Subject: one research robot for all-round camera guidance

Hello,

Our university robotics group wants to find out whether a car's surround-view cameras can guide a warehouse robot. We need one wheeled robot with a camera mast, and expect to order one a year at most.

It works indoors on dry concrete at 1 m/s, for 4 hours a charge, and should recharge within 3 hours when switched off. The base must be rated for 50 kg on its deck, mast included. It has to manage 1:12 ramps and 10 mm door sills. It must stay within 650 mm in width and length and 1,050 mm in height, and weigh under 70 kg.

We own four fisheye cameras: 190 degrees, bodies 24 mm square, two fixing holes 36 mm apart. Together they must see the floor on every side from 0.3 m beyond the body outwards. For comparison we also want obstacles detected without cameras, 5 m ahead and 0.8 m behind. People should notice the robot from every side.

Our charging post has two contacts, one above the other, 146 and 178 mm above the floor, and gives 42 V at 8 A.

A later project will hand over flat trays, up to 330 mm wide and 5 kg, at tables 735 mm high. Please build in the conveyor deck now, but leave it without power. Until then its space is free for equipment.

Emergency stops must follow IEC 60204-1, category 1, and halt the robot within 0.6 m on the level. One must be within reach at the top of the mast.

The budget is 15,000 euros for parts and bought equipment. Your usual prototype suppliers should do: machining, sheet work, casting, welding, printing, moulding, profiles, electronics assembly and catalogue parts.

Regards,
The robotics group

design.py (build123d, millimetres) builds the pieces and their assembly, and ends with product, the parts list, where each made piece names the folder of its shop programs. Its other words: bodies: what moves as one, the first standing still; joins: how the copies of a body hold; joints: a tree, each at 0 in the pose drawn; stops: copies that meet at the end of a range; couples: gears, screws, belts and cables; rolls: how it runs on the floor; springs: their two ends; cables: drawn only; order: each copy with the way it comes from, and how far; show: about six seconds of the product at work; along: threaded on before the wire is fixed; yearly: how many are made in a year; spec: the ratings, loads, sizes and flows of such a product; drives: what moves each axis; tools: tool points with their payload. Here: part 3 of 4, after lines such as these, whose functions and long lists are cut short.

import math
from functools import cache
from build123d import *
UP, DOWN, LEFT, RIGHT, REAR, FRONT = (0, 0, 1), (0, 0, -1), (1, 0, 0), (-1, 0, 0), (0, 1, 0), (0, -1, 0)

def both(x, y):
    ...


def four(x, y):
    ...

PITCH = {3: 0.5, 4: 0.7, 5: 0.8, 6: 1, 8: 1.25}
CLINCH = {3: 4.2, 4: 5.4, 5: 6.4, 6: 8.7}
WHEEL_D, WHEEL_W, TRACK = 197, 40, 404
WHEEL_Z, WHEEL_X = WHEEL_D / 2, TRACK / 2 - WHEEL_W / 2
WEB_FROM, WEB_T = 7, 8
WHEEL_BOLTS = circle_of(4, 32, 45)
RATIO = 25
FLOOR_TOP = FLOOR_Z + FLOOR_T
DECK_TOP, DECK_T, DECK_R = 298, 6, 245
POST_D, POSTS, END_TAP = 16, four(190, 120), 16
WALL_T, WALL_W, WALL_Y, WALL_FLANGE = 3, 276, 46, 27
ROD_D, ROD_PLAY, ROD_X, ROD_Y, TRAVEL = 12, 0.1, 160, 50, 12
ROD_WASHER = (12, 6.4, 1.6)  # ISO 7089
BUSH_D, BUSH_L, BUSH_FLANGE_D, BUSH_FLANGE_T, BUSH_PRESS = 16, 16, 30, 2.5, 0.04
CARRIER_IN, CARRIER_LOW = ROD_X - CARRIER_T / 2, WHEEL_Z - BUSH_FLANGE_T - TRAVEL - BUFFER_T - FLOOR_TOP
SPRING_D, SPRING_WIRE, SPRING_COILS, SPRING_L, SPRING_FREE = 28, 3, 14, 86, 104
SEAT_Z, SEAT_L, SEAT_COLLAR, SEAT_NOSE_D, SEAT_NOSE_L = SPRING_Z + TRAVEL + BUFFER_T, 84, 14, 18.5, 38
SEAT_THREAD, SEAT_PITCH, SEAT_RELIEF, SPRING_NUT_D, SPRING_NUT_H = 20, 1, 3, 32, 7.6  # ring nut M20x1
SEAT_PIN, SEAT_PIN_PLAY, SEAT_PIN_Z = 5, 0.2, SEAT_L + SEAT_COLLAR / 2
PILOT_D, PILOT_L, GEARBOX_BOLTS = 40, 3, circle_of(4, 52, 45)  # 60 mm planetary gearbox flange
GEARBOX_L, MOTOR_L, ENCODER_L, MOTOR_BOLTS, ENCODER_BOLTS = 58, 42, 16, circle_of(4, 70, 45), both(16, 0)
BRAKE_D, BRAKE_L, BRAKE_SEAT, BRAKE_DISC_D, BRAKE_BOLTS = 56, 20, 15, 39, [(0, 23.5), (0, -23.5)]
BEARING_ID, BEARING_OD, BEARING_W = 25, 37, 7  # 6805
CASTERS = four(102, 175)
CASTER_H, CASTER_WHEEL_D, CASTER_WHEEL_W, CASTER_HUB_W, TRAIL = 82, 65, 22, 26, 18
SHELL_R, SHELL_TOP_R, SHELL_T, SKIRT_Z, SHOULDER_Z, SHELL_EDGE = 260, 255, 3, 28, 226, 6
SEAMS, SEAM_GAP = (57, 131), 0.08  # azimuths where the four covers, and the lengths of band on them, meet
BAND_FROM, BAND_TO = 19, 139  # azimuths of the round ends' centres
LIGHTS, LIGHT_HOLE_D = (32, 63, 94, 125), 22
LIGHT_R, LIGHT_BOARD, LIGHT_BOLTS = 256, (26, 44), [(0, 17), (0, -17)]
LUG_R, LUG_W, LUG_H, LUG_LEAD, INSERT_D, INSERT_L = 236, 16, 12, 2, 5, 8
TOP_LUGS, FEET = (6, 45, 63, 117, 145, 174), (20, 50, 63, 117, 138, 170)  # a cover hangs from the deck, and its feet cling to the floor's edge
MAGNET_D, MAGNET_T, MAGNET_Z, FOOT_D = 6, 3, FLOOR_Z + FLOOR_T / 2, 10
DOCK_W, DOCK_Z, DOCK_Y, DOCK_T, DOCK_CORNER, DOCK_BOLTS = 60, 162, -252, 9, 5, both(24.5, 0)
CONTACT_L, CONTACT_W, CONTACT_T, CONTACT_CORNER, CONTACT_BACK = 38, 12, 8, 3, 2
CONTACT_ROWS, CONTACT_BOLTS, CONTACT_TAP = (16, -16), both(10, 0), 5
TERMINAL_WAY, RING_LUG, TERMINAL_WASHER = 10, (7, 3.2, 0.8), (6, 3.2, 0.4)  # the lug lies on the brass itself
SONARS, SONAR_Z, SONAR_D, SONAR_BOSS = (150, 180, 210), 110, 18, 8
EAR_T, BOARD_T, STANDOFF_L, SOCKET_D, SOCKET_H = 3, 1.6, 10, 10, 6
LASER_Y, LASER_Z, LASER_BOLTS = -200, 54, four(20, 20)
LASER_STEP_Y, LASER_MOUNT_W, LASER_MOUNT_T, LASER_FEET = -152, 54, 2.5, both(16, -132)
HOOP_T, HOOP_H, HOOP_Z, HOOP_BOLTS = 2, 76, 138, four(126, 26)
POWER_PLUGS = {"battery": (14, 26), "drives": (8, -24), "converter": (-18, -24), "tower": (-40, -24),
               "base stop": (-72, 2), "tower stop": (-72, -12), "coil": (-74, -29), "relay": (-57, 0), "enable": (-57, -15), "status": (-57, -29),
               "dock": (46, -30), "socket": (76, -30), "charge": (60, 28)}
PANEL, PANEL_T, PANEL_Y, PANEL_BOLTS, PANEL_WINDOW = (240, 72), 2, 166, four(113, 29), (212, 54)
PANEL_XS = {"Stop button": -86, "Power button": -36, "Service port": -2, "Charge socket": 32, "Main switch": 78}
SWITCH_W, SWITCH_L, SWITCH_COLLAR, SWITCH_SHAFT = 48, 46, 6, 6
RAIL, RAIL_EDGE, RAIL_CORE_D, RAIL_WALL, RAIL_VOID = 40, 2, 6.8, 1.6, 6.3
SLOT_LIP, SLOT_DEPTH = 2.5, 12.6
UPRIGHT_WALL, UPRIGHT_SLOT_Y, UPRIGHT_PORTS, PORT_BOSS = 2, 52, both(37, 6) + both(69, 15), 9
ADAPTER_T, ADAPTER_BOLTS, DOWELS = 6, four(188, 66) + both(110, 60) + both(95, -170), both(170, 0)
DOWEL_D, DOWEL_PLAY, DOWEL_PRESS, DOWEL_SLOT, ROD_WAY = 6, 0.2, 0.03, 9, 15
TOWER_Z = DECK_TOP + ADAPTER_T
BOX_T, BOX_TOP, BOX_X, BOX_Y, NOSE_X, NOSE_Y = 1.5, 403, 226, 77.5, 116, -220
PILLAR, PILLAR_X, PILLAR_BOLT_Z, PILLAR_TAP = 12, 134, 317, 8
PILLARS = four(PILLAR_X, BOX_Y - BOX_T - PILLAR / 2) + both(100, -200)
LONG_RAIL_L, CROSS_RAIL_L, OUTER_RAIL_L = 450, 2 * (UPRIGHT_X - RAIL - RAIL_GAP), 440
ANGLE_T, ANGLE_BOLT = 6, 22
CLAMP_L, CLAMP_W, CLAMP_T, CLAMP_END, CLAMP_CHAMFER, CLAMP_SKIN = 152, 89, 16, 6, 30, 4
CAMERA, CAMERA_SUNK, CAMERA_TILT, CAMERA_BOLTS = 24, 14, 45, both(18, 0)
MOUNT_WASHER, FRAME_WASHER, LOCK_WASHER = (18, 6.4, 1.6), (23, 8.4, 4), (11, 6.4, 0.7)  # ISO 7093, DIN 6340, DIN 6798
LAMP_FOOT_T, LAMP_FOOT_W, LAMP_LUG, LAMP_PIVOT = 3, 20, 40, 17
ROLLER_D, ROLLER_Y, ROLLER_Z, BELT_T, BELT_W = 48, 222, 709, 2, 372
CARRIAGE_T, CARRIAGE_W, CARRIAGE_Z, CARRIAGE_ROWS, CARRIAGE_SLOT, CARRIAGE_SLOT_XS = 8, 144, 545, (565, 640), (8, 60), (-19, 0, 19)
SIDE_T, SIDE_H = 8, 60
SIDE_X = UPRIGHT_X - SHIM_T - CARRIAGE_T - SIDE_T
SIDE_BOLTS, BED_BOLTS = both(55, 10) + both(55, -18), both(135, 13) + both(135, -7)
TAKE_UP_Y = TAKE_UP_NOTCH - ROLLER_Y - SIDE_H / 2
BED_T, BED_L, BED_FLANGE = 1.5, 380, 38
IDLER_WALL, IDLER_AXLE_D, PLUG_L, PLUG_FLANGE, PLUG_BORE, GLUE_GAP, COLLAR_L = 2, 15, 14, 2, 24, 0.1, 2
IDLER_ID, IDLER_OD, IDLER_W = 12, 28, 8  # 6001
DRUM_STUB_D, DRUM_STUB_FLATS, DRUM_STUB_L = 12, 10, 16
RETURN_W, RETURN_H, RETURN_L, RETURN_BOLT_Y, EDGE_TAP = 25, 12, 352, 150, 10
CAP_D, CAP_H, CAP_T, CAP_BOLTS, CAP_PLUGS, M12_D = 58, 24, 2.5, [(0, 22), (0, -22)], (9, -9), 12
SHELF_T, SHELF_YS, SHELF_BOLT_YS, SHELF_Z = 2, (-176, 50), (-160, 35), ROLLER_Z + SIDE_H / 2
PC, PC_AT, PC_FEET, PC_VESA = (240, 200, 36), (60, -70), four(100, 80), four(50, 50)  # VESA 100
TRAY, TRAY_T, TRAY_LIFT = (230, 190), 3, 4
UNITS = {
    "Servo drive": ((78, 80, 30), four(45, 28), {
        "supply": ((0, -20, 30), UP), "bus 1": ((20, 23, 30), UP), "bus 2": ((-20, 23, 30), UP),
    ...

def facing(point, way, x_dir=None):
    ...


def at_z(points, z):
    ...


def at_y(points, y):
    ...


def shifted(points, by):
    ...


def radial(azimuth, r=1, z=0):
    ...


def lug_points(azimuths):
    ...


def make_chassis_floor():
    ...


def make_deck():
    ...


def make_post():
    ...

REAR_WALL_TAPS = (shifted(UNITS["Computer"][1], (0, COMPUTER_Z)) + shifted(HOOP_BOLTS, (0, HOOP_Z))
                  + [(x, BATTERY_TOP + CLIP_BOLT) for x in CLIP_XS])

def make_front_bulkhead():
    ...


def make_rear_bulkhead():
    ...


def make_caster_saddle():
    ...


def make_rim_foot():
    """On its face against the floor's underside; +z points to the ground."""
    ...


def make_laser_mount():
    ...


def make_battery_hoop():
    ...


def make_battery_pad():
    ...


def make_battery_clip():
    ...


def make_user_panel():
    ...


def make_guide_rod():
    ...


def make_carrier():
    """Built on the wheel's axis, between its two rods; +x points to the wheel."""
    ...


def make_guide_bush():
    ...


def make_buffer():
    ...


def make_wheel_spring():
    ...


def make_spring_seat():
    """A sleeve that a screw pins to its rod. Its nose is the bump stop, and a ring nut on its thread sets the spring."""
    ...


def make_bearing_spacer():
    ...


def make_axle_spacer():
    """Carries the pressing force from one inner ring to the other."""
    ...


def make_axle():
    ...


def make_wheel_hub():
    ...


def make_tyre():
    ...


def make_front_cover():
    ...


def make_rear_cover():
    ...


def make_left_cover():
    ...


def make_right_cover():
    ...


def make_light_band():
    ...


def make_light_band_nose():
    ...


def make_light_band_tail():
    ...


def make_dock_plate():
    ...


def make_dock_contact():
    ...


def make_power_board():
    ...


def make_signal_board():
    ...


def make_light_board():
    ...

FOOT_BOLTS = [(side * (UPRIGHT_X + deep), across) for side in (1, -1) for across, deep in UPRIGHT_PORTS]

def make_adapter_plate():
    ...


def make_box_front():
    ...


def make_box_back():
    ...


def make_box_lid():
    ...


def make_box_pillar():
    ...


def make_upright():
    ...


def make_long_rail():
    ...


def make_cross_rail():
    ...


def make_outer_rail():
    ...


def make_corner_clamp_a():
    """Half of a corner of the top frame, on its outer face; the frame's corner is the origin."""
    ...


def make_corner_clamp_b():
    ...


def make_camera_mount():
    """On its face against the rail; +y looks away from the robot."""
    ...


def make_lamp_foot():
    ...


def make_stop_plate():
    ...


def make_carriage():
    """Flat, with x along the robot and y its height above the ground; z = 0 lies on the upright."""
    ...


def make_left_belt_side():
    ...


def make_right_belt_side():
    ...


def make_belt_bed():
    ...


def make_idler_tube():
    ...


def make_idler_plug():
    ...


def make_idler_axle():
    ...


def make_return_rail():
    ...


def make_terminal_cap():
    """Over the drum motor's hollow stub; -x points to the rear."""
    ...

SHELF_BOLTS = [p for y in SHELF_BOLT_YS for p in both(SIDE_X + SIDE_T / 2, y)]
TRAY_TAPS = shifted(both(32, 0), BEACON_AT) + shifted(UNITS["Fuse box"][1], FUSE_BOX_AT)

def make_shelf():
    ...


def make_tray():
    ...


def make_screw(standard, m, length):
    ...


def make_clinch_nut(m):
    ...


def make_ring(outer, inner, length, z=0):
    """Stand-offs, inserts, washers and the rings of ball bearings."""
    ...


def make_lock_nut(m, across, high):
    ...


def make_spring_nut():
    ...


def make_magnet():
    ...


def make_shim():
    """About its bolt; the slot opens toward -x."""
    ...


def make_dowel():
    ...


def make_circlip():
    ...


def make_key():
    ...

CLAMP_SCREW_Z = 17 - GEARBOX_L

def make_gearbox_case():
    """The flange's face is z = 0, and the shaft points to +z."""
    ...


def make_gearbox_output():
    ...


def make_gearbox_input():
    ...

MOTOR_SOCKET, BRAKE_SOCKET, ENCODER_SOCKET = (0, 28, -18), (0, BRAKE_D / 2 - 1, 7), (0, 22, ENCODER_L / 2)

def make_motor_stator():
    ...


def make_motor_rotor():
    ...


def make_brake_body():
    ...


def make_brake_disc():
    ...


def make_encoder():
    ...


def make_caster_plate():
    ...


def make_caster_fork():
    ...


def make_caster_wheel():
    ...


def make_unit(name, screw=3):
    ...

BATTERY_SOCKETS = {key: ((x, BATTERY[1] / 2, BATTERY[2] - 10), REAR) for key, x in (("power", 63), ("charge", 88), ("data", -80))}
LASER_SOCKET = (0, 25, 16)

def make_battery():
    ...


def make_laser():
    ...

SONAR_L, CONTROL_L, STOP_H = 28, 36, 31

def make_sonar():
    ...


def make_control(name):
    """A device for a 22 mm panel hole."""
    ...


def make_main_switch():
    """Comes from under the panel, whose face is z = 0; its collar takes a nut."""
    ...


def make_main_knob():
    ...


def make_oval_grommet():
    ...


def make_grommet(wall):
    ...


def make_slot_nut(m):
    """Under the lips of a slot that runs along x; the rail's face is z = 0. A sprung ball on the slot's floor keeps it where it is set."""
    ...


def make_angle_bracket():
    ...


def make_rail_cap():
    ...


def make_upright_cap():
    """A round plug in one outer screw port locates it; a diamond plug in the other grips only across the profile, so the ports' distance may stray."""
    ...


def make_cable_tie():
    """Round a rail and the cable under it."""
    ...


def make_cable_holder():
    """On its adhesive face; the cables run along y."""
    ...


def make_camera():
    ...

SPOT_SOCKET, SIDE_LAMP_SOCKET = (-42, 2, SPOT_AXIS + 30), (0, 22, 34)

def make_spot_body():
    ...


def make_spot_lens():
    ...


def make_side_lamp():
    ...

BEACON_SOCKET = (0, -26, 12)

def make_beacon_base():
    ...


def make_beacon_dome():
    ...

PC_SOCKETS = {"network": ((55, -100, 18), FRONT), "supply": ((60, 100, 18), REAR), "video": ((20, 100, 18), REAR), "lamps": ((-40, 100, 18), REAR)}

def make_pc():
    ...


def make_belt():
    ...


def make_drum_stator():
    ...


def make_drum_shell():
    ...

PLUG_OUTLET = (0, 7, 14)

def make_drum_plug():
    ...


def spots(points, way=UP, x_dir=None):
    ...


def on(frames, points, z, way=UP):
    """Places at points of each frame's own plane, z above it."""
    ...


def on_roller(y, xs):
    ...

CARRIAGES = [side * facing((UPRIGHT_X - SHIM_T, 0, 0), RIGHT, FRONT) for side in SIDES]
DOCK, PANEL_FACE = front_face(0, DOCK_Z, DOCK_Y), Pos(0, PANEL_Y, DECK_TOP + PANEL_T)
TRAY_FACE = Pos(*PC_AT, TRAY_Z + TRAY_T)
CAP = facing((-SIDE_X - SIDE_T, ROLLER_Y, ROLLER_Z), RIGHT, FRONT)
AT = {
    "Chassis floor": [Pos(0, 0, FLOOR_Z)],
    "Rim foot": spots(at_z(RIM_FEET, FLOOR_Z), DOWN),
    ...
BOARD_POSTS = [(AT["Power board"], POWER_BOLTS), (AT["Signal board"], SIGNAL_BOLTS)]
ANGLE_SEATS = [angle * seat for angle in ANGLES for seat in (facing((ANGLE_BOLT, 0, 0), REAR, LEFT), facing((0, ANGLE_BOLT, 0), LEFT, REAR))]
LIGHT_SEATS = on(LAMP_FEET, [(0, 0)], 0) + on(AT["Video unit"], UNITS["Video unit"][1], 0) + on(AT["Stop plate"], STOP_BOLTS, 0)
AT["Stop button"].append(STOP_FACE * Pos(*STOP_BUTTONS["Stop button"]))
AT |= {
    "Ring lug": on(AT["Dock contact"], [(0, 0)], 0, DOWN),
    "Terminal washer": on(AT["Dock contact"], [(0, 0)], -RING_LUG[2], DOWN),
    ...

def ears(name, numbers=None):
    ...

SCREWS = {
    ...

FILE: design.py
    "Seat screw": ("ISO4026", SEAT_PIN, 25, [seat * facing((BUSH_FLANGE_D / 2 - 2, 0, SEAT_PIN_Z), LEFT) for seat in AT["Spring seat"]]),
    "Brake screw": ("ISO4762", 3, 20, on(AT["Brake body"], BRAKE_BOLTS, BRAKE_SEAT)),
    "Encoder screw": ("ISO4762", 3, 10, on(AT["Encoder"], ENCODER_BOLTS, 5)),
    "Wheel screw": ("ISO4762", 5, 16, on(AT["Wheel hub"], WHEEL_BOLTS, WEB_FROM + WEB_T)),
    "Laser screw": ("ISO7380", 3, 6, on(AT["Laser"], LASER_BOLTS, -LASER_MOUNT_T, DOWN)),
    "Laser foot screw": ("ISO7380", 4, 8, spots(at_z(LASER_FEET, FLOOR_TOP + LASER_MOUNT_T))),
    "Inertial screw": ("ISO7380", 3, 8, ears("Inertial unit")),
    "Relay screw": ("ISO7380", 3, 8, ears("Safety relay")),
    "Front unit screw": ("ISO7380", 3, 6, ears("Servo drive") + ears("Contactor") + ears("Converter", [1])),
    "Computer screw": ("ISO7380", 3, 6, ears("Computer")),
    "Retainer screw": ("ISO7380", 3, 5, spots(at_y(REAR_WALL_TAPS[4:], WALL_Y + HOOP_T), REAR)),
    "Board screw": ("ISO7380", 3, 6, [p for boards, bolts in BOARD_POSTS for p in on(boards, bolts, BOARD_T)]),
    "Panel screw": ("ISO7380", 4, 8, on([PANEL_FACE], PANEL_BOLTS, 0)),
    "Cover head screw": ("ISO10642", 4, 12, spots(at_z(lug_points(TOP_LUGS), DECK_TOP))),
    "Light screw": ("TAPPING", 2.9, 9.5, on(AT["Light board"], LIGHT_BOLTS, BOARD_T)),
    "Dock screw": ("TAPPING", 2.9, 9.5, on([DOCK], DOCK_BOLTS, -SHELL_T, DOWN)),
    "Contact screw": ("ISO7380", 3, 6, on(AT["Dock contact"], CONTACT_BOLTS, -CONTACT_BACK, DOWN)),
    "Terminal screw": ("ISO7380", 3, 5, on(AT["Terminal washer"], [(0, 0)], TERMINAL_WASHER[2])),
    "Adapter screw": ("ISO4762", 6, 16, spots(at_z(ADAPTER_BOLTS, TOWER_Z))),
    "Upright screw": ("ISO10642", 5, 20, spots(at_z(FOOT_BOLTS, DECK_TOP), DOWN)),
    "Pillar screw": ("ISO10642", 4, 12, spots(at_z(PILLARS, DECK_TOP), DOWN)),
    "Box unit screw": ("ISO7380", 3, 8, ears("Converter", [2]) + ears("Lead holder")),
    "Box screw": ("ISO7380", 4, 8, [facing((x, y, PILLAR_BOLT_Z), (0, y, 0)) for x, y in four(PILLAR_X, BOX_Y)]),
    "Lid screw": ("ISO7380", 4, 8, spots(at_z(PILLARS, BOX_TOP + BOX_T))),
    "Frame bolt": ("ISO7380", 8, 55, on(AT["Frame washer"], [(0, 0)], FRAME_WASHER[2])),
    "Angle screw": ("ISO7380", 8, 16, on(ANGLE_SEATS, [(0, 0)], ANGLE_T)),
    "Clamp screw": ("ISO10642", 6, 25, on(AT["Clamp nut"], [(0, 0)], CLAMP_T)),
    "Mount screw": ("ISO7380", 6, 20, on(AT["Mount washer"], [(0, 0)], MOUNT_WASHER[2])),
    "Camera screw": ("TAPPING", 2.9, 9.5, on(AT["Camera"], CAMERA_BOLTS, 3)),
    "Fitting screw": ("ISO7380", 6, 12, on(LIGHT_SEATS, [(0, 0)], LAMP_FOOT_T)),
    "Lamp screw": ("ISO7380", 6, 12, on(AT["Lamp washer"], [(0, 0)], LOCK_WASHER[2])),
    "Carriage bolt": ("ISO7380", 8, 20, on(CARRIAGES, [p for row in CARRIAGE_ROWS for p in both(UPRIGHT_SLOT_Y, row)], CARRIAGE_T)),
    "Carriage screw": ("ISO10642", 5, 16, on(CARRIAGES, shifted(SIDE_BOLTS, (0, ROLLER_Z)), 0, DOWN)),
    "Bed screw": ("ISO7380", 4, 12, on(AT["Bed nut"], [(0, 0)], -BED_T - SIDE_T, DOWN)),
    "Roller screw": ("ISO7380", 6, 20, on_roller(ROLLER_Y, [SIDE_X + SIDE_T])[:1]),
    "Tension screw": ("ISO4762", 4, 35, spots(at_z(both(SIDE_X + SIDE_T / 2, TAKE_UP_Y), ROLLER_Z), FRONT)),
    "Return screw": ("ISO7380", 4, 20, on(AT["Return rail"], [(0, RETURN_BOLT_Y), (0, -RETURN_BOLT_Y)], -RETURN_H, DOWN)),
    "Cap screw": ("ISO7380", 3, 30, on([CAP], CAP_BOLTS, CAP_H)),
    "Shelf screw": ("ISO7380", 4, 10, spots(at_z(SHELF_BOLTS, SHELF_Z + SHELF_T))),
    "PC screw": ("ISO7380", 3, 6, on(AT["PC"], PC_FEET, -SHELF_T, DOWN)),
    "Tray screw": ("ISO7380", 4, 12, on([TRAY_FACE], PC_VESA, 0)),
    "Tray unit screw": ("ISO7380", 3, 8, on([TRAY_FACE], TRAY_TAPS, EAR_T)),
}
AT |= {name: row[3] for name, row in SCREWS.items()}


def placed(name, shape=None):
    shape = make_screw(*SCREWS[name][:3]) if shape is None else shape
    return [place * shape for place in AT[name]]


if __name__ == "__main__":
    assembly = Compound(children=[
        *placed("Chassis floor", make_chassis_floor()),  # Chassis floor
        *placed("Deck", make_deck()),  # Deck
        *placed("Post", make_post()),  # Post
        *placed("Front bulkhead", make_front_bulkhead()),  # Front bulkhead
        *placed("Rear bulkhead", make_rear_bulkhead()),  # Rear bulkhead
        *placed("Caster saddle", make_caster_saddle()),  # Caster saddle
        *placed("Rim foot", make_rim_foot()),  # Rim foot
        *placed("Caster plate", make_caster_plate()),  # Caster plate
        *placed("Caster fork", make_caster_fork()),  # Caster fork
        *placed("Caster wheel", make_caster_wheel()),  # Caster wheel
        *placed("Guide rod", make_guide_rod()),  # Guide rod
        *placed("Buffer", make_buffer()),  # Buffer
        *placed("Guide bush", make_guide_bush()),  # Guide bush
        *placed("Wheel spring", make_wheel_spring()),  # Wheel spring
        *placed("Spring seat", make_spring_seat()),  # Spring seat
        *placed("Spring nut", make_spring_nut()),  # Spring nut
        *placed("Rod washer", make_ring(*ROD_WASHER)),  # Rod washer
        *placed("Carrier", make_carrier()),  # Carrier
        *placed("Axle bearing outer", make_ring(BEARING_OD, 29, BEARING_W)),  # Axle bearing outer
        *placed("Axle bearing inner", make_ring(28.8, BEARING_ID, BEARING_W)),  # Axle bearing inner
        *placed("Bearing spacer", make_bearing_spacer()),  # Bearing spacer
        *placed("Axle spacer", make_axle_spacer()),  # Axle spacer
        *placed("Axle", make_axle()),  # Axle
        *placed("Circlip", make_circlip()),  # Circlip
        *placed("Key", make_key()),  # Key
        *placed("Gearbox case", make_gearbox_case()),  # Gearbox case
        *placed("Gearbox output", make_gearbox_output()),  # Gearbox output
        *placed("Gearbox input", make_gearbox_input()),  # Gearbox input
        *placed("Motor stator", make_motor_stator()),  # Motor stator
        *placed("Motor rotor", make_motor_rotor()),  # Motor rotor
        *placed("Brake body", make_brake_body()),  # Brake body
        *placed("Brake disc", make_brake_disc()),  # Brake disc
        *placed("Encoder", make_encoder()),  # Encoder
        *placed("Wheel hub", make_wheel_hub()),  # Wheel hub
        *placed("Tyre", make_tyre()),  # Tyre
        *placed("Laser mount", make_laser_mount()),  # Laser mount
        *placed("Laser", make_laser()),  # Laser
        *placed("Inertial unit", make_unit("Inertial unit")),  # Inertial unit
        *placed("Battery", make_battery()),  # Battery
        *placed("Battery hoop", make_battery_hoop()),  # Battery hoop
        *placed("Battery pad", make_battery_pad()),  # Battery pad
        *placed("Battery clip", make_battery_clip()),  # Battery clip
        *placed("Servo drive", make_unit("Servo drive")),  # Servo drive
        *placed("Contactor", make_unit("Contactor")),  # Contactor
        *placed("Safety relay", make_unit("Safety relay")),  # Safety relay
        *placed("Converter", make_unit("Converter")),  # Converter
        *placed("Computer", make_unit("Computer")),  # Computer
        *placed("Power board", make_power_board()),  # Power board
        *placed("Signal board", make_signal_board()),  # Signal board
        *placed("Oval grommet", make_oval_grommet()),  # Oval grommet
        *placed("User panel", make_user_panel()),  # User panel
        *placed("Stop button", make_control("Stop button")),  # Stop button
        *placed("Power button", make_control("Power button")),  # Power button
        *placed("Service port", make_control("Service port")),  # Service port
        *placed("Charge socket", make_control("Charge socket")),  # Charge socket
        *placed("Main switch", make_main_switch()),  # Main switch
        *placed("Main knob", make_main_knob()),  # Main knob
        *placed("Stop plate", make_stop_plate()),  # Stop plate
        *placed("Reset button", make_control("Reset button")),  # Reset button
        *placed("Control nut", make_lock_nut(22, 25, 5)),  # Control nut
        *placed("Front cover", make_front_cover()),  # Front cover
        *placed("Rear cover", make_rear_cover()),  # Rear cover
        *placed("Left cover", make_left_cover()),  # Left cover
        *placed("Right cover", make_right_cover()),  # Right cover
        *placed("Light band", make_light_band()),  # Light band
        *placed("Light band nose", make_light_band_nose()),  # Light band nose
        *placed("Light band tail", make_light_band_tail()),  # Light band tail
        *placed("Magnet", make_magnet()),  # Magnet
        *placed("Light board", make_light_board()),  # Light board
        *placed("Dock plate", make_dock_plate()),  # Dock plate
        *placed("Dock contact", make_dock_contact()),  # Dock contact
        *placed("Ring lug", make_ring(*RING_LUG)),  # Ring lug
        *placed("Terminal washer", make_ring(*TERMINAL_WASHER)),  # Terminal washer
        *placed("Sonar", make_sonar()),  # Sonar
        *placed("Sonar nut", make_lock_nut(SONAR_D, 24, 4)),  # Sonar nut
        *placed("Adapter plate", make_adapter_plate()),  # Adapter plate
        *placed("Dowel", make_dowel()),  # Dowel
        *placed("Box front", make_box_front()),  # Box front
        *placed("Box back", make_box_back()),  # Box back
        *placed("Box lid", make_box_lid()),  # Box lid
        *placed("Box pillar", make_box_pillar()),  # Box pillar
        *placed("Lead holder", make_unit("Lead holder")),  # Lead holder
        *placed("Upright", make_upright()),  # Upright
        *placed("Upright cap", make_upright_cap()),  # Upright cap
        *placed("Grommet", make_grommet(UPRIGHT_WALL)),  # Grommet
        *placed("Deck grommet", make_grommet(DECK_T)),  # Deck grommet
        *placed("Long rail", make_long_rail()),  # Long rail
        *placed("Cross rail", make_cross_rail()),  # Cross rail
        *placed("Outer rail", make_outer_rail()),  # Outer rail
        *placed("Rail cap", make_rail_cap()),  # Rail cap
        *placed("Angle bracket", make_angle_bracket()),  # Angle bracket
        *placed("Corner clamp A", make_corner_clamp_a()),  # Corner clamp A
        *placed("Corner clamp B", make_corner_clamp_b()),  # Corner clamp B
        *placed("Camera mount", make_camera_mount()),  # Camera mount
        *placed("Camera", make_camera()),  # Camera
        *placed("Video unit", make_unit("Video unit", 6)),  # Video unit
        *placed("Cable tie", make_cable_tie()),  # Cable tie
        *placed("Cable holder", make_cable_holder()),  # Cable holder
        *placed("Lamp foot", make_lamp_foot()),  # Lamp foot
        *placed("Lamp washer", make_ring(*LOCK_WASHER)),  # Lamp washer
        *placed("Spot body", make_spot_body()),  # Spot body
        *placed("Spot lens", make_spot_lens()),  # Spot lens
        *placed("Side lamp", make_side_lamp()),  # Side lamp
        *placed("Carriage", make_carriage()),  # Carriage
        *placed("Shim", make_shim()),  # Shim
        *placed("Left belt side", make_left_belt_side()),  # Left belt side
        *placed("Right belt side", make_right_belt_side()),  # Right belt side
        *placed("Belt bed", make_belt_bed()),  # Belt bed
        *placed("Belt", make_belt()),  # Belt

        *placed("Idler tube", make_idler_tube()),  # Idler tube
        *placed("Idler axle", make_idler_axle()),  # Idler axle
        *placed("Idler plug", make_idler_plug()),  # Idler plug
        *placed("Idler bearing outer", make_ring(IDLER_OD, 17.3, IDLER_W)),  # Idler bearing outer
        *placed("Idler bearing inner", make_ring(17.1, IDLER_ID, IDLER_W)),  # Idler bearing inner
        *placed("Idler collar", make_ring(16, 12.2, COLLAR_L)),  # Idler collar
        *placed("Drum stator", make_drum_stator()),  # Drum stator
        *placed("Drum shell", make_drum_shell()),  # Drum shell
        *placed("Drum nut", make_lock_nut(DRUM_STUB_D, 17, 6)),  # Drum nut
        *placed("Terminal cap", make_terminal_cap()),  # Terminal cap
        *placed("Drum plug", make_drum_plug()),  # Drum plug
        *placed("Return rail", make_return_rail()),  # Return rail
        *placed("Shelf", make_shelf()),  # Shelf
        *placed("PC", make_pc()),  # PC
        *placed("Tray", make_tray()),  # Tray
        *placed("Beacon base", make_beacon_base()),  # Beacon base
        *placed("Beacon dome", make_beacon_dome()),  # Beacon dome
        *placed("Fuse box", make_unit("Fuse box")),  # Fuse box
        *placed("Wall nut", make_clinch_nut(5)),  # Wall nut
        *placed("Deck nut", make_clinch_nut(6)),  # Deck nut
        *placed("Bed nut", make_clinch_nut(4)),  # Bed nut
        *placed("Stand-off", make_ring(CLINCH[3], 3, STANDOFF_L)),  # Stand-off
        *placed("Insert", make_ring(INSERT_D, 4, INSERT_L, -INSERT_L)),  # Insert
        *placed("Upright nut", make_slot_nut(8)),  # Upright nut
        *placed("Angle nut", make_slot_nut(8)),  # Angle nut
        *placed("Clamp nut", make_slot_nut(6)),  # Clamp nut
        *placed("Socket nut", make_lock_nut(M12_D, 15, 3)),  # Socket nut
        *placed("Tray spacer", make_ring(9, 4.3, TRAY_LIFT)),  # Tray spacer
        *placed("Frame washer", make_ring(*FRAME_WASHER)),  # Frame washer
        *placed("Mount washer", make_ring(*MOUNT_WASHER)),  # Mount washer
        *placed("Fitting nut", make_slot_nut(6)),  # Fitting nut
        *placed("Floor screw"),  # Floor screw
        *placed("Deck screw"),  # Deck screw
        *placed("Wall foot screw"),  # Wall foot screw
        *placed("Wall head screw"),  # Wall head screw
        *placed("Saddle screw"),  # Saddle screw
        *placed("Rim foot screw"),  # Rim foot screw
        *placed("Caster screw"),  # Caster screw
        *placed("Gearbox screw"),  # Gearbox screw
        *placed("Motor screw"),  # Motor screw
        *placed("Pinion screw"),  # Pinion screw
        *placed("Seat screw"),  # Seat screw
        *placed("Brake screw"),  # Brake screw
        *placed("Encoder screw"),  # Encoder screw
        *placed("Wheel screw"),  # Wheel screw
        *placed("Laser screw"),  # Laser screw
        *placed("Laser foot screw"),  # Laser foot screw
        *placed("Inertial screw"),  # Inertial screw
        *placed("Relay screw"),  # Relay screw
        *placed("Front unit screw"),  # Front unit screw
        *placed("Computer screw"),  # Computer screw
        *placed("Retainer screw"),  # Retainer screw
        *placed("Board screw"),  # Board screw
        *placed("Panel screw"),  # Panel screw
        *placed("Cover head screw"),  # Cover head screw
        *placed("Light screw"),  # Light screw
        *placed("Dock screw"),  # Dock screw
        *placed("Contact screw"),  # Contact screw
        *placed("Terminal screw"),  # Terminal screw
        *placed("Adapter screw"),  # Adapter screw
        *placed("Upright screw"),  # Upright screw
        *placed("Pillar screw"),  # Pillar screw
        *placed("Box unit screw"),  # Box unit screw
        *placed("Box screw"),  # Box screw
        *placed("Lid screw"),  # Lid screw
        *placed("Frame bolt"),  # Frame bolt
        *placed("Angle screw"),  # Angle screw
        *placed("Clamp screw"),  # Clamp screw
        *placed("Mount screw"),  # Mount screw
        *placed("Camera screw"),  # Camera screw
        *placed("Fitting screw"),  # Fitting screw
        *placed("Lamp screw"),  # Lamp screw
        *placed("Carriage bolt"),  # Carriage bolt
        *placed("Carriage screw"),  # Carriage screw
        *placed("Bed screw"),  # Bed screw
        *placed("Roller screw"),  # Roller screw
        *placed("Tension screw"),  # Tension screw
        *placed("Return screw"),  # Return screw
        *placed("Cap screw"),  # Cap screw
        *placed("Shelf screw"),  # Shelf screw
        *placed("PC screw"),  # PC screw
        *placed("Tray screw"),  # Tray screw
        *placed("Tray unit screw"),  # Tray unit screw
    ])


# ---------------------------------------------------------------- pieces
ALU, SHEET_ALU, PROFILE_ALU, STEEL = "aluminium 6061-T6", "aluminium 5052-H32", "aluminium 6063-T6", "mild steel S235"
WHITE, GREEN, ORANGE, BLACK, DARK = "#f0f0ec paint", "#3f6234 plastic", "#ee8410 plastic", "black plastic", "dark grey paint"

MADE = {
    "Chassis floor": (STEEL, "black paint"), "Deck": (ALU, WHITE), "Post": (ALU, "aluminium"),
    "Front bulkhead": (STEEL, DARK), "Rear bulkhead": (STEEL, DARK), "Caster saddle": (STEEL, "zinc steel"), "Rim foot": ("acetal (POM)", BLACK),
    "Laser mount": (STEEL, "black paint"), "Battery hoop": (STEEL, DARK), "Battery clip": (STEEL, DARK), "User panel": (SHEET_ALU, DARK),
    "Guide rod": ("hardened shaft steel", "steel"), "Carrier": (ALU, "aluminium"), "Guide bush": ("phosphor bronze", "bronze"),
    "Buffer": ("rubber NR", "black rubber"), "Wheel spring": ("spring steel", "steel"), "Spring seat": (ALU, "aluminium"),
    "Bearing spacer": (ALU, "aluminium"), "Axle": ("steel C45", "blackened steel"),
    "Wheel hub": (ALU, "#4a4a50 paint"), "Tyre": ("rubber NR", "black rubber"),
    "Front cover": ("PA12", WHITE), "Rear cover": ("PA12", WHITE), "Left cover": ("PA12", WHITE), "Right cover": ("PA12", WHITE),
    "Light band": ("acrylic", ORANGE), "Dock plate": ("PA12", BLACK), "Dock contact": ("brass C360", "nickel"),
    "Power board": ("FR4", "green"), "Signal board": ("FR4", "green"), "Light board": ("FR4", "green"),
    "Adapter plate": (ALU, WHITE), "Box front": (SHEET_ALU, WHITE), "Box back": (SHEET_ALU, WHITE), "Box lid": (SHEET_ALU, WHITE),
    "Box pillar": (ALU, "aluminium"), "Upright": (PROFILE_ALU, "aluminium"), "Long rail": (PROFILE_ALU, "aluminium"),
    "Cross rail": (PROFILE_ALU, "aluminium"), "Outer rail": (PROFILE_ALU, "aluminium"),
    "Corner clamp A": ("PETG", GREEN), "Corner clamp B": ("PETG", GREEN), "Camera mount": ("PETG", GREEN), "Lamp foot": (STEEL, "black paint"),
    "Carriage": (ALU, "aluminium"), "Left belt side": (ALU, "aluminium"), "Right belt side": (ALU, "aluminium"), "Belt bed": (SHEET_ALU, "aluminium"),
    "Idler tube": (ALU, "aluminium"), "Idler plug": (ALU, "aluminium"), "Idler axle": (ALU, "aluminium"),
    "Return rail": ("acetal (POM)", "grey plastic"), "Terminal cap": ("PA12", "light grey plastic"), "Shelf": (SHEET_ALU, "aluminium"), "Tray": (ALU, "black paint"),
    "Battery pad": ("foam", "black rubber"), "Axle spacer": (ALU, "aluminium"),
    "Light band nose": ("acrylic", ORANGE), "Light band tail": ("acrylic", ORANGE), "Stop plate": (SHEET_ALU, "#f0c814 paint"),
}


def thread(d, points, way, length, male=False, pitch=None):
    return [{"male": male, "d": d, "pitch": pitch or PITCH[d], "from": list(p), "to": list(Vector(p) + Vector(way) * length)} for p in points]


def unit(name, finish, grams, threads=(), **more):
    return {"bought": name, "finish": finish, "grams": grams, **({"threads": list(threads)} if threads else {}), **more}


ORIGIN = [(0, 0, 0)]
GEARBOX, MOTOR = "planetary gearbox 60 mm, 25:1, 20 N m", "flat brushless servo motor 36 V 100 W, 0.32 N m, 3000 rpm"
BRAKE = "spring-applied brake 0.4 N m, 24 V 6 W"
CASTER, DRUM = "swivel castor 65 mm, 50 kg, plate fitting", "drum motor 48 mm, 36 V 25 W, with planetary gears"
SPOT_LAMP, BEACON = "blue LED spot lamp 12 V 10 W", "amber LED beacon 12 V 3 W"
CONTROL_THREAD = thread(22, ORIGIN, DOWN, 14, True, 1)
LUG_THREADS = thread(6, [(LAMP_LUG / 2, 0, 0)], RIGHT, 12) + thread(6, [(-LAMP_LUG / 2, 0, 0)], LEFT, 12)


def slot_nut(m):
    return unit(f"slot nut M{m} with spring ball, for 8 mm slots", "zinc steel", 15, thread(m, [(0, 0, -SLOT_LIP)], DOWN, 8), material="steel")


BOUGHT = {
    "Gearbox case": unit(GEARBOX, "blackened steel", 720, thread(5, at_z(GEARBOX_BOLTS, 0), DOWN, 12) + thread(4, at_z(MOTOR_BOLTS, -GEARBOX_L), UP, 10), material="steel"),
    "Gearbox output": unit(GEARBOX, "steel", 130, material="steel"),
    "Gearbox input": unit(GEARBOX, "steel", 50, thread(4, [(0, 10, CLAMP_SCREW_Z)], FRONT, 6), material="steel"),
    "Motor stator": unit(MOTOR, "black paint", 440, thread(3, at_z(BRAKE_BOLTS, -MOTOR_L), UP, 7), material="aluminium"),
    "Motor rotor": unit(MOTOR, "steel", 140, material="steel"), "Encoder": unit("kit encoder 1024 lines, 5 V", BLACK, 35),
    "Brake body": unit(BRAKE, "zinc steel", 290, thread(3, at_z(ENCODER_BOLTS, BRAKE_L), DOWN, 7), material="steel"), "Brake disc": unit(BRAKE, "steel", 30, material="steel"),
    "Spring nut": unit("ring lock nut GUK M20x1 with nylon insert", "zinc steel", 26, thread(SEAT_THREAD, ORIGIN, UP, SPRING_NUT_H, pitch=SEAT_PITCH), material="steel"),
    "Rod washer": {"bought": "ISO7089 M6"}, "Magnet": {"bought": f"MAGNET {MAGNET_D}x{MAGNET_T}"},
    "Ring lug": unit("ring lug M3, 1.5 mm2", "nickel", 0.2, material="copper"),
    "Terminal washer": unit("toothed lock washer DIN 6798 M3", "blackened steel", 0.06, material="spring steel"),
    "Shim": unit("slotted shims 35 x 30, in steps of 0.1", "steel", 7, material="stainless steel"),
    "Key": unit("parallel key DIN 6885 A 5x5x25", "steel", 5, material="steel"),
    "Circlip": unit("circlip DIN 471 25x1.2", "blackened steel", 2, material="spring steel", flexible=True),
    "Axle bearing outer": {"bought": "BEARING 6805"}, "Axle bearing inner": {"bought": "BEARING 6805"},
    "Idler bearing outer": {"bought": "BEARING 6001"}, "Idler bearing inner": {"bought": "BEARING 6001"},
    "Idler collar": unit("spacer ring 12 x 16 x 2", "steel", 1, material="steel"),
    "Caster plate": unit(CASTER, "zinc steel", 90, material="steel"), "Caster fork": unit(CASTER, "zinc steel", 85, material="steel"),
    "Caster wheel": unit(CASTER, "grey plastic", 75),
    "Battery": unit("lithium-ion battery pack 36 V 20 Ah with protection board, thermistor, 30 A fuse, 10 A charge port and CAN gauge", "#2a3f8f plastic", 4800),
    "Laser": unit("laser scanner 5.6 m, 240 degrees, 5 V 2.5 W", BLACK, 160, thread(3, at_z(LASER_BOLTS, 0), UP, 6)),
    "Inertial unit": unit("six-axis inertial sensor, USB 5 V", "red plastic", 20),
    "Sonar": unit("ultrasonic sensor M18, 1 m, 5 V", BLACK, 20, thread(SONAR_D, ORIGIN, DOWN, SONAR_L - 2, True, 1)),
    "Sonar nut": unit("lock nut M18x1", BLACK, 3, thread(SONAR_D, ORIGIN, UP, 4, pitch=1)),
    "Servo drive": unit("servo drive 36 V, 5 A rated, 15 A peak, CAN, with quick-stop and enable inputs and brake output", "#24508f paint", 280),
    "Contactor": unit("two-pole DC contactor 48 V 50 A with mirror contact, coil 36 V 2 W", BLACK, 200),
    "Safety relay": unit("two-channel safety relay 24 to 48 V 2 W, monitored reset, one instant contact and two delayed by 1.2 s, 2 A", "#f0c814 plastic", 190),
    "Converter": unit("DC converter 36 V to 12 V 150 W", "aluminium", 320),
    "Computer": unit("fanless computer 12 V 35 W with wireless network, CAN and isolated inputs", "black paint", 1100),
    "Lead holder": unit("parking block with two blind M12 sockets", BLACK, 25, material="PA6"),
    "Stop button": unit("emergency stop button 22 mm, latching, two normally closed contacts, 48 V 2 A", "red plastic", 50, CONTROL_THREAD),
    "Power button": unit("push button 22 mm, 12 V", "green plastic", 25, CONTROL_THREAD),
    "Reset button": unit("push button 22 mm, normally open, 48 V 2 A", "blue plastic", 25, CONTROL_THREAD),
    "Main switch": unit("two-pole main switch 48 x 48 for a 22 mm hole, 48 V 32 A", BLACK, 130, thread(22, [(0, 0, SWITCH_COLLAR)], DOWN, SWITCH_COLLAR + PANEL_T, True, 1)),
    "Main knob": unit("switch handle for a 6 mm square shaft", BLACK, 10, material="PA6"),
    "Service port": unit("RJ45 panel socket 22 mm", BLACK, 20, CONTROL_THREAD),
    "Charge socket": unit("charging socket 22 mm, 42 V 8 A", "nickel", 30, CONTROL_THREAD),
    "Control nut": unit("lock nut M22x1", BLACK, 3, thread(22, ORIGIN, UP, 5, pitch=1)),
    "Oval grommet": unit("oval grommet 60 x 32", "black rubber", 3, material="rubber"),
    "Grommet": unit("grommet for a 22 mm hole in sheet", "black rubber", 1, material="rubber"),
    "Deck grommet": unit("grommet for a 22 mm hole in 6 mm plate", "black rubber", 2, material="rubber"),
    "Frame washer": unit("heavy washer DIN 6340 M8", "zinc steel", 11, material="steel"),
    "Mount washer": unit("large washer ISO 7093 M6", "zinc steel", 3, material="steel"),
    "Lamp washer": unit("toothed lock washer DIN 6798 M6", "blackened steel", 0.4, material="spring steel"),
    "Cable holder": unit("adhesive cable holder 18 x 5", BLACK, 1, material="PA6"),
    "Tray spacer": unit("spacer ring 4.3 x 9 x 4", "aluminium", 1, material="aluminium"),
    "Angle bracket": unit("die-cast angle bracket 40 x 40", "black paint", 45, material="aluminium"),
    "Rail cap": unit("end cap 40 x 40 with a ribbed plug", BLACK, 5, material="PA6"), "Upright cap": unit("end cap 150 x 22 with ribbed plugs", "grey plastic", 14, material="PA6"),
    "Upright nut": slot_nut(8), "Angle nut": slot_nut(8), "Clamp nut": slot_nut(6), "Fitting nut": slot_nut(6),
    "Cable tie": unit("cable tie 200 x 3.6", "white plastic", 1, material="PA6", flexible=True),
    "Camera": unit("automotive fisheye camera 190 degrees, 5 V 1 W", BLACK, 30),
    "Video unit": unit("four-channel video unit 12 V 10 W", "#20242e paint", 260),
    "PC": unit("PC 12 V 65 W with its own fan, 20 m3/h", "black paint", 1500, thread(3, at_z(PC_FEET, 0), UP, 6) + thread(4, at_z(PC_VESA, PC[2]), DOWN, 8)),
    "Fuse box": unit("blade fuse box 12 V, 7.5 A, 2 A and 3 A", BLACK, 60),
    "Beacon base": unit(BEACON, BLACK, 60), "Beacon dome": unit(BEACON, "#ffb030 plastic", 25),
    "Spot body": unit(SPOT_LAMP, "#14123c paint", 430, LUG_THREADS, material="aluminium"), "Spot lens": unit(SPOT_LAMP, "#2a1cff plastic", 25),
    "Side lamp": unit("LED line lamp 12 V 6 W", "black paint", 220, LUG_THREADS, material="aluminium"),
    "Belt": unit("endless PVC conveyor belt 372 x 2, 1036 inside", "#20343a rubber", 650, material="rubber"),
    "Drum stator": unit(DRUM, "steel", 750, thread(6, [(0, 0, SIDE_X)], DOWN, END_TAP)
                        + thread(DRUM_STUB_D, [(0, 0, -SIDE_X - DRUM_STUB_L)], UP, DRUM_STUB_L, True, 1), material="steel"),
    "Drum shell": unit(DRUM, "zinc steel", 650, material="steel"),
    "Drum nut": unit("lock nut M12x1", "zinc steel", 7, thread(DRUM_STUB_D, ORIGIN, UP, 6, pitch=1), material="steel"),
    "Drum plug": unit("M12 angle plug with its panel socket", BLACK, 14, thread(M12_D, ORIGIN, DOWN, 10, True, 1)),
    "Socket nut": unit("panel nut M12x1", "nickel", 2, thread(M12_D, ORIGIN, UP, 3, pitch=1), material="brass"),
    "Wall nut": {"bought": "CLINCH M5"}, "Deck nut": {"bought": "CLINCH M6"}, "Bed nut": {"bought": "CLINCH M4"},
    "Stand-off": {"bought": f"STANDOFF M3x{STANDOFF_L}"}, "Insert": {"bought": f"INSERT M4x{INSERT_L}"}, "Dowel": {"bought": f"ISO2338 {DOWEL_D}x12"},
    **{name: {"bought": f"{standard} {'' if standard == 'TAPPING' else 'M'}{m}x{length}"} for name, (standard, m, length, _) in SCREWS.items()},
}
for name in ("Deck screw", "Cover head screw", "Lid screw", "Bed screw"):
    BOUGHT[name]["finish"] = "zinc steel"
PLANNED = {"Spring seat": {"threads": thread(SEAT_THREAD, [(0, 0, SEAT_NOSE_L)], UP, SEAT_L - SEAT_RELIEF - SEAT_NOSE_L, True, SEAT_PITCH)}}


def copies(name, numbers=None):
    return [f"{name}-{k}" for k in numbers or range(1, len(AT[name]) + 1)]


def share(name, part, parts):
    """The numbers of those copies that belong to one of several like sub-assemblies."""
    each = len(AT[name]) // parts
    return list(range(part * each + 1, (part + 1) * each + 1))


def where(name, test):
    return [k for k, place in enumerate(AT[name], 1) if test(place.position)]


def azimuth_of(point):
    return math.degrees(math.atan2(point.X, -point.Y))


COVERS = {"Left cover": (LEFT, lambda p: SEAMS[0] < azimuth_of(p) < SEAMS[1]), "Right cover": (RIGHT, lambda p: SEAMS[0] < -azimuth_of(p) < SEAMS[1]),
          "Front cover": (FRONT, lambda p: abs(azimuth_of(p)) < SEAMS[0]), "Rear cover": (REAR, lambda p: abs(azimuth_of(p)) > SEAMS[1])}

# ---------------------------------------------------------------- bodies, joints and joins
bodies, joints, couples, stops, springs, joins = {"chassis": ["Chassis floor-1"]}, [], [], [], [], []


def hinge(name, parent, at, axis, **more):
    joints.append({"name": name, "type": "hinge", "on": parent, "moves": name, "at": list(at), "axis": list(axis), **more})


def join(name, numbers, other, how):
    joins.extend([copy, other, how] for copy in copies(name, numbers))


for s, hand in enumerate(("left", "right")):
    k, sign = s + 1, 1 - 2 * s
    pair, rods, bushes = (k, k + 2), (2 * s + 1, 2 * s + 2), (2 * s + 1, 2 * s + 2, 2 * s + 5, 2 * s + 6)
    bodies[f"{hand} carrier"] = ([f"{n}-{k}" for n in ("Carrier", "Gearbox case", "Motor stator", "Brake body", "Encoder")] + copies("Guide bush", bushes)
                                 + copies("Axle bearing outer", pair) + copies("Bearing spacer", pair)
                                 + [c for n in ("Gearbox screw", "Motor screw", "Brake screw", "Encoder screw") for c in copies(n, share(n, s, 2))])
    bodies[f"{hand} wheel"] = ([f"{n}-{k}" for n in ("Axle", "Wheel hub", "Tyre", "Circlip", "Key", "Axle spacer", "Gearbox output")]
                               + copies("Axle bearing inner", pair) + copies("Wheel screw", share("Wheel screw", s, 2)))
    bodies[f"{hand} rotor"] = [f"Motor rotor-{k}", f"Gearbox input-{k}", f"Pinion screw-{k}", f"Brake disc-{k}"]
    joints.append({"name": f"{hand} suspension", "type": "slide", "on": "chassis", "moves": f"{hand} carrier", "at": [sign * ROD_X, sign * ROD_Y, WHEEL_Z],
                   "axis": list(UP), "range": [-TRAVEL, TRAVEL]})
    stops += [{"joint": f"{hand} suspension", "at": -TRAVEL, "between": [f"Guide bush-{rods[0] + 4}", f"Buffer-{rods[0]}"]},
              {"joint": f"{hand} suspension", "at": TRAVEL, "between": [f"Guide bush-{rods[0]}", f"Buffer-{rods[0] + 4}"]}]
    hinge(f"{hand} wheel", f"{hand} carrier", (sign * TRACK / 2, 0, WHEEL_Z), LEFT)
    hinge(f"{hand} rotor", f"{hand} carrier", (sign * (CARRIER_IN - GEARBOX_L), 0, WHEEL_Z), LEFT)
    couples.append({"follows": f"{hand} rotor", "drive": f"{hand} wheel", "ratio": RATIO, "between": [f"Gearbox input-{k}", f"Gearbox output-{k}"], "unit": True})
    for n in rods:
        foot = AT["Wheel spring"][n - 1].position
        springs.append({"copy": f"Wheel spring-{n}", "from": [f"{hand} carrier", list(foot)], "to": ["chassis", list(foot + Vector(0, 0, SPRING_L))]})
        joins += [[f"Buffer-{n}", "Chassis floor-1", "glue"], [f"Buffer-{n + 4}", f"Spring seat-{n}", "glue"]]
    join("Guide bush", bushes, f"Carrier-{k}", "press")
    join("Axle bearing inner", pair, f"Axle-{k}", "press")
    join("Idler bearing inner", [k], "Idler axle-1", "press")
    joins += [[f"Tyre-{k}", f"Wheel hub-{k}", "glue"], [f"Circlip-{k}", f"Axle-{k}", "snap"],
              [f"Idler plug-{k}", "Idler tube-1", "glue"], [f"Idler bearing outer-{k}", f"Idler plug-{k}", "press"],
              [f"Light band-{k}", f"{hand.title()} cover-1", "glue"], [f"Light band nose-{k}", "Front cover-1", "glue"],
              [f"Light band tail-{k}", "Rear cover-1", "glue"], [f"Upright cap-{k}", f"Upright-{k}", "press"]]
    join("Grommet", rods, f"Upright-{k}", "snap")

for k, (x, y) in enumerate(CASTERS, 1):
    bodies[f"swivel {k}"], bodies[f"caster {k}"] = [f"Caster fork-{k}"], [f"Caster wheel-{k}"]
    hinge(f"swivel {k}", "chassis", (x, y, CASTER_H - 10), UP)
    hinge(f"caster {k}", f"swivel {k}", (x, y + TRAIL, CASTER_WHEEL_D / 2), LEFT)

# The lamps' tilt, the springs' nuts, the belt's take-up and the heights of its deck and of the lower frame are set by hand: no joints
# The belt has no drive: its two rollers turn only by hand.
bodies["belt drum"] = ["Drum shell-1"]
bodies["belt idler"] = ["Idler tube-1"] + copies("Idler plug") + copies("Idler bearing outer")
hinge("belt drum", "chassis", (0, ROLLER_Y, ROLLER_Z), LEFT)
hinge("belt idler", "chassis", (0, -ROLLER_Y, ROLLER_Z), LEFT)
couples.append({"follows": "belt idler", "drive": "belt drum", "between": ["Idler tube-1", "Drum shell-1"], "belt": "Belt-1"})

join("Cable tie", None, "Cross rail-3", "tie")
join("Wall nut", where("Wall nut", lambda p: p.Y < 0), "Front bulkhead-1", "press")
join("Wall nut", where("Wall nut", lambda p: p.Y > 0), "Rear bulkhead-1", "press")
join("Oval grommet", (1, 2, 3, 4), "Front bulkhead-1", "snap")
join("Oval grommet", (5, 6), "Rear bulkhead-1", "snap")
join("Cable holder", None, "Upright-2", "glue")
POWER_POSTS, HOOP_POSTS, TRAY_POSTS = range(1, 7), range(7, 11), range(11, 15)
for numbers, sheet in ((POWER_POSTS, "Front bulkhead-1"), (HOOP_POSTS, "Battery hoop-1"), (TRAY_POSTS, "Tray-1")):
    join("Stand-off", numbers, sheet, "press")
for name, seat in (("Deck nut", "Deck-1"), ("Dowel", "Deck-1"), ("Bed nut", "Belt bed-1")):
    join(name, None, seat, "press")
joins += [["Grommet-5", "Box back-1", "snap"], ["Battery pad-1", "Battery hoop-1", "glue"], ["Main knob-1", "Main switch-1", "press"]]
join("Deck grommet", None, "Deck-1", "snap")
join("Magnet", None, "Chassis floor-1", "magnet")
for name, (_, inside) in COVERS.items():
    join("Insert", where("Insert", inside), f"{name}-1", "press")  # melted in
    join("Magnet", where("Magnet", inside), f"{name}-1", "glue")
for k, place in enumerate(AT["Rail cap"], 1):
    join("Rail cap", [k], f"Long rail-{1 + (place.position.X < 0) + 2 * (k > 4)}", "press")


# ---------------------------------------------------------------- order of assembly
def put(names, way=UP, travel=60):
    return [{"put": [names] if isinstance(names, str) else names, "from": [round(v, 4) for v in way], "travel": travel}]


def way_of(name, number=1):
    return Plane(AT[name][number - 1]).z_dir


def push(name, numbers=None, travel=None, back=False):
    """Steps that bring copies in along their own z: one step for each direction."""
    steps = {}
    for k in numbers or range(1, len(AT[name]) + 1):
        way = way_of(name, k)
        steps.setdefault(tuple(round(-v if back else v, 4) + 0 for v in way), []).append(f"{name}-{k}")
    return [step for way, names in steps.items() for step in put(names, way, travel or (SCREWS[name][2] + 4 if name in SCREWS else 20))]


def aside(name, steps, way=UP, travel=60):
    first = {"put": steps[0]["put"]}
    return [{"group": name, "steps": [first, *steps[1:]]}] + put(f"@{name}", way, travel)


def drive_steps(s):
    """A drive with its rods and springs is one module, which comes in from the side and is lowered into the floor's holes."""
    k, out, back = s + 1, way_of("Axle", s + 1), -way_of("Axle", s + 1)
    gearmotor = (put([f"Gearbox {n}-{k}" for n in ("case", "output", "input")]) + put(f"Key-{k}", Plane(AT["Key"][s]).x_dir, 10)
                 + put([f"Motor stator-{k}", f"Motor rotor-{k}"], back, 30) + push("Motor screw", share("Motor screw", s, 2), 60)
                 + push("Pinion screw", [k], 30) + put([f"Brake body-{k}", f"Brake disc-{k}"], back, 35) + push("Brake screw", share("Brake screw", s, 2))
                 + push("Encoder", [k]) + push("Encoder screw", share("Encoder screw", s, 2), 24))
    steps = put(f"Carrier-{k}") + push("Guide bush", (2 * s + 1, 2 * s + 2, 2 * s + 5, 2 * s + 6))
    for n in (k, k + 2):
        steps += put([f"Axle bearing outer-{n}", f"Axle bearing inner-{n}"], back, 40) + put(f"Bearing spacer-{n}", back, 40)
        steps += put(f"Axle spacer-{k}", back, 40) if n == k else []
    steps += put(f"Axle-{k}", out, 40) + put(f"Circlip-{k}", back, 20) + aside(f"gearmotor {k}", gearmotor, back, 50)
    steps += push("Gearbox screw", share("Gearbox screw", s, 2))
    steps += aside(f"wheel {k}", put(f"Wheel hub-{k}") + put(f"Tyre-{k}", out, 45), out, 30) + push("Wheel screw", share("Wheel screw", s, 2), 45)
    rods = share("Guide rod", s, 2)
    steps += push("Guide rod", rods, 130) + push("Wheel spring", rods, 170)
    for n in rods:
        steps += aside(f"seat {n}", put(f"Spring seat-{n}") + put(f"Spring nut-{n}", DOWN, 85) + put(f"Buffer-{n + 4}", DOWN, 10), UP, 160)
    module = aside(f"drive {k}", steps + push("Seat screw", rods, 70))[0]
    return [module, {"put": [f"@drive {k}"], "path": [[0, 0, 9], [round(270 * out.X), 0, 0]]}]


def cover_steps(name):
    """Each cover carries its own lengths of band. The front and rear ones go on last, and come off alone by their four screws in the deck."""
    way, inside = COVERS[name]
    steps = put(f"{name}-1") + push("Insert", where("Insert", inside), 9) + push("Magnet", where("Magnet", inside), 10, True)
    if lights := where("Light board", inside):
        steps += push("Light board", lights) + push("Light screw", where("Light screw", inside))
    if name == "Front cover":
        steps += aside("dock", put("Dock plate-1") + push("Dock contact") + push("Contact screw") + push("Ring lug") + push("Terminal washer")
                       + push("Terminal screw"), FRONT, 20) + push("Dock screw")
        steps += put("Light band nose-1", radial(LIGHTS[0]), 20) + put("Light band nose-2", radial(-LIGHTS[0]), 20)
    elif name == "Rear cover":
        steps += push("Sonar", travel=35) + push("Sonar nut", travel=25)
        steps += put("Light band tail-1", radial(BAND_TO), 20) + put("Light band tail-2", radial(-BAND_TO), 20)
    else:
        steps += put(f"Light band-{1 if way == LEFT else 2}", way, 80)
    return aside(name.lower(), steps, way, 260)


def rail_steps(name, number, nuts):
    """A rail with the nuts of its slots slid in from one end."""
    middle, along = AT[name][number - 1].position, way_of(name, number)
    mine = [f"{n}-{k}" for n in nuts for k, place in enumerate(AT[n], 1)
            if abs(Plane(place).x_dir.dot(along)) > 0.9 and (place.position - middle).cross(along).length < RAIL / 2 + 1]
    return put(f"{name}-{number}") + put(mine, along, LONG_RAIL_L + 20)


def frame_steps(level):
    nuts, level_of = ("Angle nut", "Clamp nut", "Fitting nut"), lambda name: share(name, level, 2)
    steps = rail_steps("Long rail", 2 * level + 1, nuts)
    for name, number, way in (("Cross rail", 2 * level + 1, FRONT), ("Cross rail", 2 * level + 2, REAR), ("Long rail", 2 * level + 2, RIGHT)):
        steps += aside(f"{name.lower()} {number}", rail_steps(name, number, nuts), way, 50)
    return steps + put(copies("Angle bracket", level_of("Angle bracket")), UP, 45) + push("Angle screw", level_of("Angle screw"), 40) + push("Rail cap", level_of("Rail cap"))


ROD_SCREWS, POST_SCREWS = range(1, 5), range(5, 9)
order = [{"put": ["Chassis floor-1"]}]
for k in range(1, 5):
    order += aside(f"caster {k}", put(f"Caster saddle-{k}") + put([f"Caster {n}-{k}" for n in ("plate", "fork", "wheel")], DOWN, 55)
                   + push("Caster screw", share("Caster screw", k - 1, 4), 85), UP, 50)
order += push("Saddle screw") + push("Rim foot") + push("Rim foot screw", travel=30) + push("Inertial unit") + push("Inertial screw") + push("Safety relay") + push("Relay screw")
order += push("Post") + push("Floor screw", POST_SCREWS)
order += aside("front wall", put("Front bulkhead-1") + push("Wall nut", where("Wall nut", lambda p: p.Y < 0)) + push("Stand-off", POWER_POSTS, back=True)
               + push("Oval grommet", (1, 2, 3, 4), back=True) + push("Servo drive") + push("Contactor") + push("Converter", [1], 40) + push("Front unit screw")
               + push("Power board") + push("Board screw", POWER_POSTS), UP, 270)
order += aside("rear wall", put("Rear bulkhead-1") + push("Wall nut", where("Wall nut", lambda p: p.Y > 0)) + push("Oval grommet", (5, 6), back=True)
               + push("Computer", travel=40) + push("Computer screw"), UP, 270)
order += push("Wall foot screw") + aside("scanner", put("Laser mount-1") + push("Laser") + push("Laser screw"), UP, 60) + push("Laser foot screw")
order += push("Buffer", range(1, 5)) + drive_steps(0) + drive_steps(1) + push("Rod washer") + push("Floor screw", ROD_SCREWS)
order += aside("deck", put("Deck-1") + push("Deck nut") + push("Dowel") + push("Deck grommet"), UP, 30) + push("Deck screw") + push("Wall head screw")
order += aside("panel", put("User panel-1") + put([f"{name}-1" for name in PANEL_XS if name != "Main switch"], UP, 45) + put("Main switch-1", DOWN, 25)
               + push("Control nut", range(1, 6), 45) + push("Main knob"), UP, 60) + push("Panel screw")
order.append({"put": ["Battery-1"], "path": [[0, 0, 54], [0, 240, 0]]})  # from the rear, over the castors' saddles
order += aside("hoop", put("Battery hoop-1") + push("Stand-off", HOOP_POSTS, back=True) + push("Battery pad", travel=80)
               + push("Signal board", [1]) + push("Board screw", HOOP_POSTS), REAR, 230)
order += put(copies("Battery clip"), REAR, 230) + push("Retainer screw", travel=230)
order += [step for name in COVERS for step in cover_steps(name)] + push("Cover head screw")

order += aside("tower foot", put("Adapter plate-1") + push("Upright") + push("Upright screw") + push("Box pillar") + push("Pillar screw")
               + push("Grommet", (1, 2, 3, 4)) + push("Converter", [2]) + push("Lead holder") + push("Box unit screw"), UP, 30) + push("Adapter screw")
order += put("Box front-1", FRONT, 160) + aside("box back", put("Box back-1") + push("Grommet", [5]), REAR, 20) + push("Box screw")
order += put("Box lid-1", UP, 30) + push("Lid screw") + put(copies("Upright nut"), UP, 470)

idler = put("Idler tube-1") + put("Idler axle-1", LEFT, 400)
for k in (1, 2):
    way = way_of("Idler plug", k)
    idler += aside(f"idler end {k}", put(f"Idler plug-{k}") + put([f"Idler bearing outer-{k}", f"Idler bearing inner-{k}"], way, 15), way, 25)
idler += push("Idler collar")
belt_deck = (put("Right belt side-1") + aside("bed", put("Belt bed-1") + push("Bed nut"), LEFT, 20) + aside("idler", idler, LEFT, 20)
             + put(["Drum stator-1", "Drum shell-1"], LEFT, 30) + push("Drum nut") + put("Belt-1", LEFT, 400) + put("Left belt side-1", LEFT, 20)
             + push("Bed screw") + push("Roller screw") + push("Tension screw") + put(copies("Return rail"), DOWN, 20) + push("Return screw")
             + aside("terminal", put("Terminal cap-1") + push("Drum plug") + [{"put": copies("Socket nut"), "path": [[0, -8, 0], [25, 0, 0]]}], RIGHT, 20)
             + push("Cap screw") + push("Carriage", back=True) + push("Carriage screw"))
order += aside("belt deck", belt_deck, REAR, 360) + push("Carriage bolt")
order += put(copies("Shim", where("Shim", lambda p: p.Y < 0)), FRONT, 45) + put(copies("Shim", where("Shim", lambda p: p.Y > 0)), REAR, 45)
shelf = (put("Shelf-1") + push("PC") + push("PC screw") + push("Tray spacer")
         + aside("tray", put("Tray-1") + push("Stand-off", TRAY_POSTS, back=True)) + push("Tray screw")
         + push("Signal board", [2]) + push("Board screw", TRAY_POSTS) + put(["Beacon base-1", "Beacon dome-1"]) + push("Fuse box") + push("Tray unit screw"))
order += aside("shelf", shelf, FRONT, 320) + push("Shelf screw")
order += aside("lower frame", frame_steps(0) + push("Lamp foot") + push("Fitting screw", (1, 2), 35)
               + put(["Spot body-1", *copies("Spot lens")], UP, 40) + put("Side lamp-1", UP, 40) + push("Lamp washer") + push("Lamp screw"), REAR, 360)
order += [{"put": copies(name, pair), "path": [[x, 0, 0], [0, 0, -40], [0, 330, 0]]}
          for name in ("Frame washer", "Frame bolt") for pair, x in (((1, 3), -70), ((2, 4), 70))]

top_frame = frame_steps(1)
for k in (1, 2):
    top_frame += aside(f"outer rail {k}", rail_steps("Outer rail", k, ("Clamp nut", "Fitting nut")), UP, 50)
top_frame += (push("Corner clamp A", back=True, travel=30) + push("Corner clamp B", back=True, travel=30) + push("Clamp screw") + push("Camera mount")
              + push("Mount washer") + push("Mount screw") + push("Camera") + push("Camera screw") + push("Video unit") + push("Fitting screw", (3, 4)))
top_frame += aside("stop", put("Stop plate-1") + put(["Stop button-2", "Reset button-1"], UP, 45) + push("Control nut", (6, 7), 45), UP, 45) + push("Fitting screw", (5, 6))
order += aside("top frame", top_frame, UP, 120) + push("Frame washer", (5, 6, 7, 8), 50) + push("Frame bolt", (5, 6, 7, 8)) + push("Upright cap") + push("Cable holder")
order.append({"put": ["Cable tie-1"], "in_place": "tied"})

# Supply cores are 2.5 mm2 in cables of 7, 1.5 mm2 in those of 6 and 1 mm2 in those of 5; the dock's are 1.5 mm2.
# Rails
#   36 V, 30 A: battery with its 30 A fuse -> main switch -> power board. Its 58 V fuses feed both wheel motors (20 A, through the contactor),
#       the base's converter (5 A), the tower's converter (7.5 A) and the safety relay with its stop loop (1 A). No two of the board's plugs are of one kind.
#   42 V, 8 A of charge: dock contacts or socket -> a 15 A fuse and diodes each -> the battery's charge port. This circuit is apart from the rest of the
#       board, so the pack charges with the main switch off (2.5 hours) or on (4.5 hours), and a charger never feeds the robot past that switch.
#   12 V, 12 A in the base: converter -> computer, and signal board 1, which has its own 2.5 A fuse.
#   12 V, 12 A in the tower: converter -> fuse box -> PC, video unit, signal board 2.
#   5 V, 0.5 A a port: from the computer's USB to the laser and the inertial unit; from signal board 1 to the sonars;
#       from each drive to its encoder; from the video unit to the cameras.
# Loads and inputs
#   Wheel motors (3.5 A, 10 A peak), brakes (24 V, 0.25 A) and encoders: a servo drive each, by three cables with a slack bow. The drives ramp at 1 m/s2.
#       One CAN bus runs from the computer through both drives, and passes their quick-stop and enable lines on.
#   Stop buttons, on the deck and on the top frame, in series on both channels of the safety relay (IEC 60204-1, stop category 1). Its instant contact opens
#       the drives' quick-stop input: they brake at 1 m/s2, in 1 s and 0.5 m at most, and close the brakes at rest. Its delayed contacts drop the contactor
#       and the drives' enable 1.2 s after the button, whatever the drives have done. If the supply fails, the brakes close at once.
#       Only the reset button, in series with the contactor's mirror contact, closes the relay again. The computer stays on and reads both stages.
#   Drum motor and its Hall sensors: out of use, with no driver and no supply. Their two leads are parked in the blind sockets of the lead holder.
#   Battery gauge (charge, current, temperature): the computer's second CAN port. The only fan is the PC's own.
#   Light boards: two chains on outputs 1 and 3 of signal board 1. Sonars: its three sonar inputs. Each signal board hangs on its computer's USB.
#   Spot, side lamp, beacon: outputs 1 to 3 of signal board 2. Cameras: the video unit, by shielded pairs.
DOCK_PINS = dict(zip(("dock plus", "dock minus"), shifted(both(2.5, 0), POWER_PLUGS["dock"])))
SOCKETS = {name: {key: (Vector(point) + Vector(way) * SOCKET_H, way) for key, (point, way) in sockets.items()} for name, sockets in {
    **{name: row[2] for name, row in UNITS.items()}, "PC": PC_SOCKETS, "Battery": BATTERY_SOCKETS, "Laser": {"": (LASER_SOCKET, REAR)},
    "Motor stator": {"": (MOTOR_SOCKET, REAR)}, "Brake body": {"": (BRAKE_SOCKET, REAR)}, "Encoder": {"": (ENCODER_SOCKET, REAR)},
    "Spot body": {"": (SPOT_SOCKET, UP)},
    "Side lamp": {"": (SIDE_LAMP_SOCKET, REAR)}, "Beacon base": {"": (BEACON_SOCKET, FRONT)}, "Drum plug": {"": (PLUG_OUTLET, REAR)}}.items()}
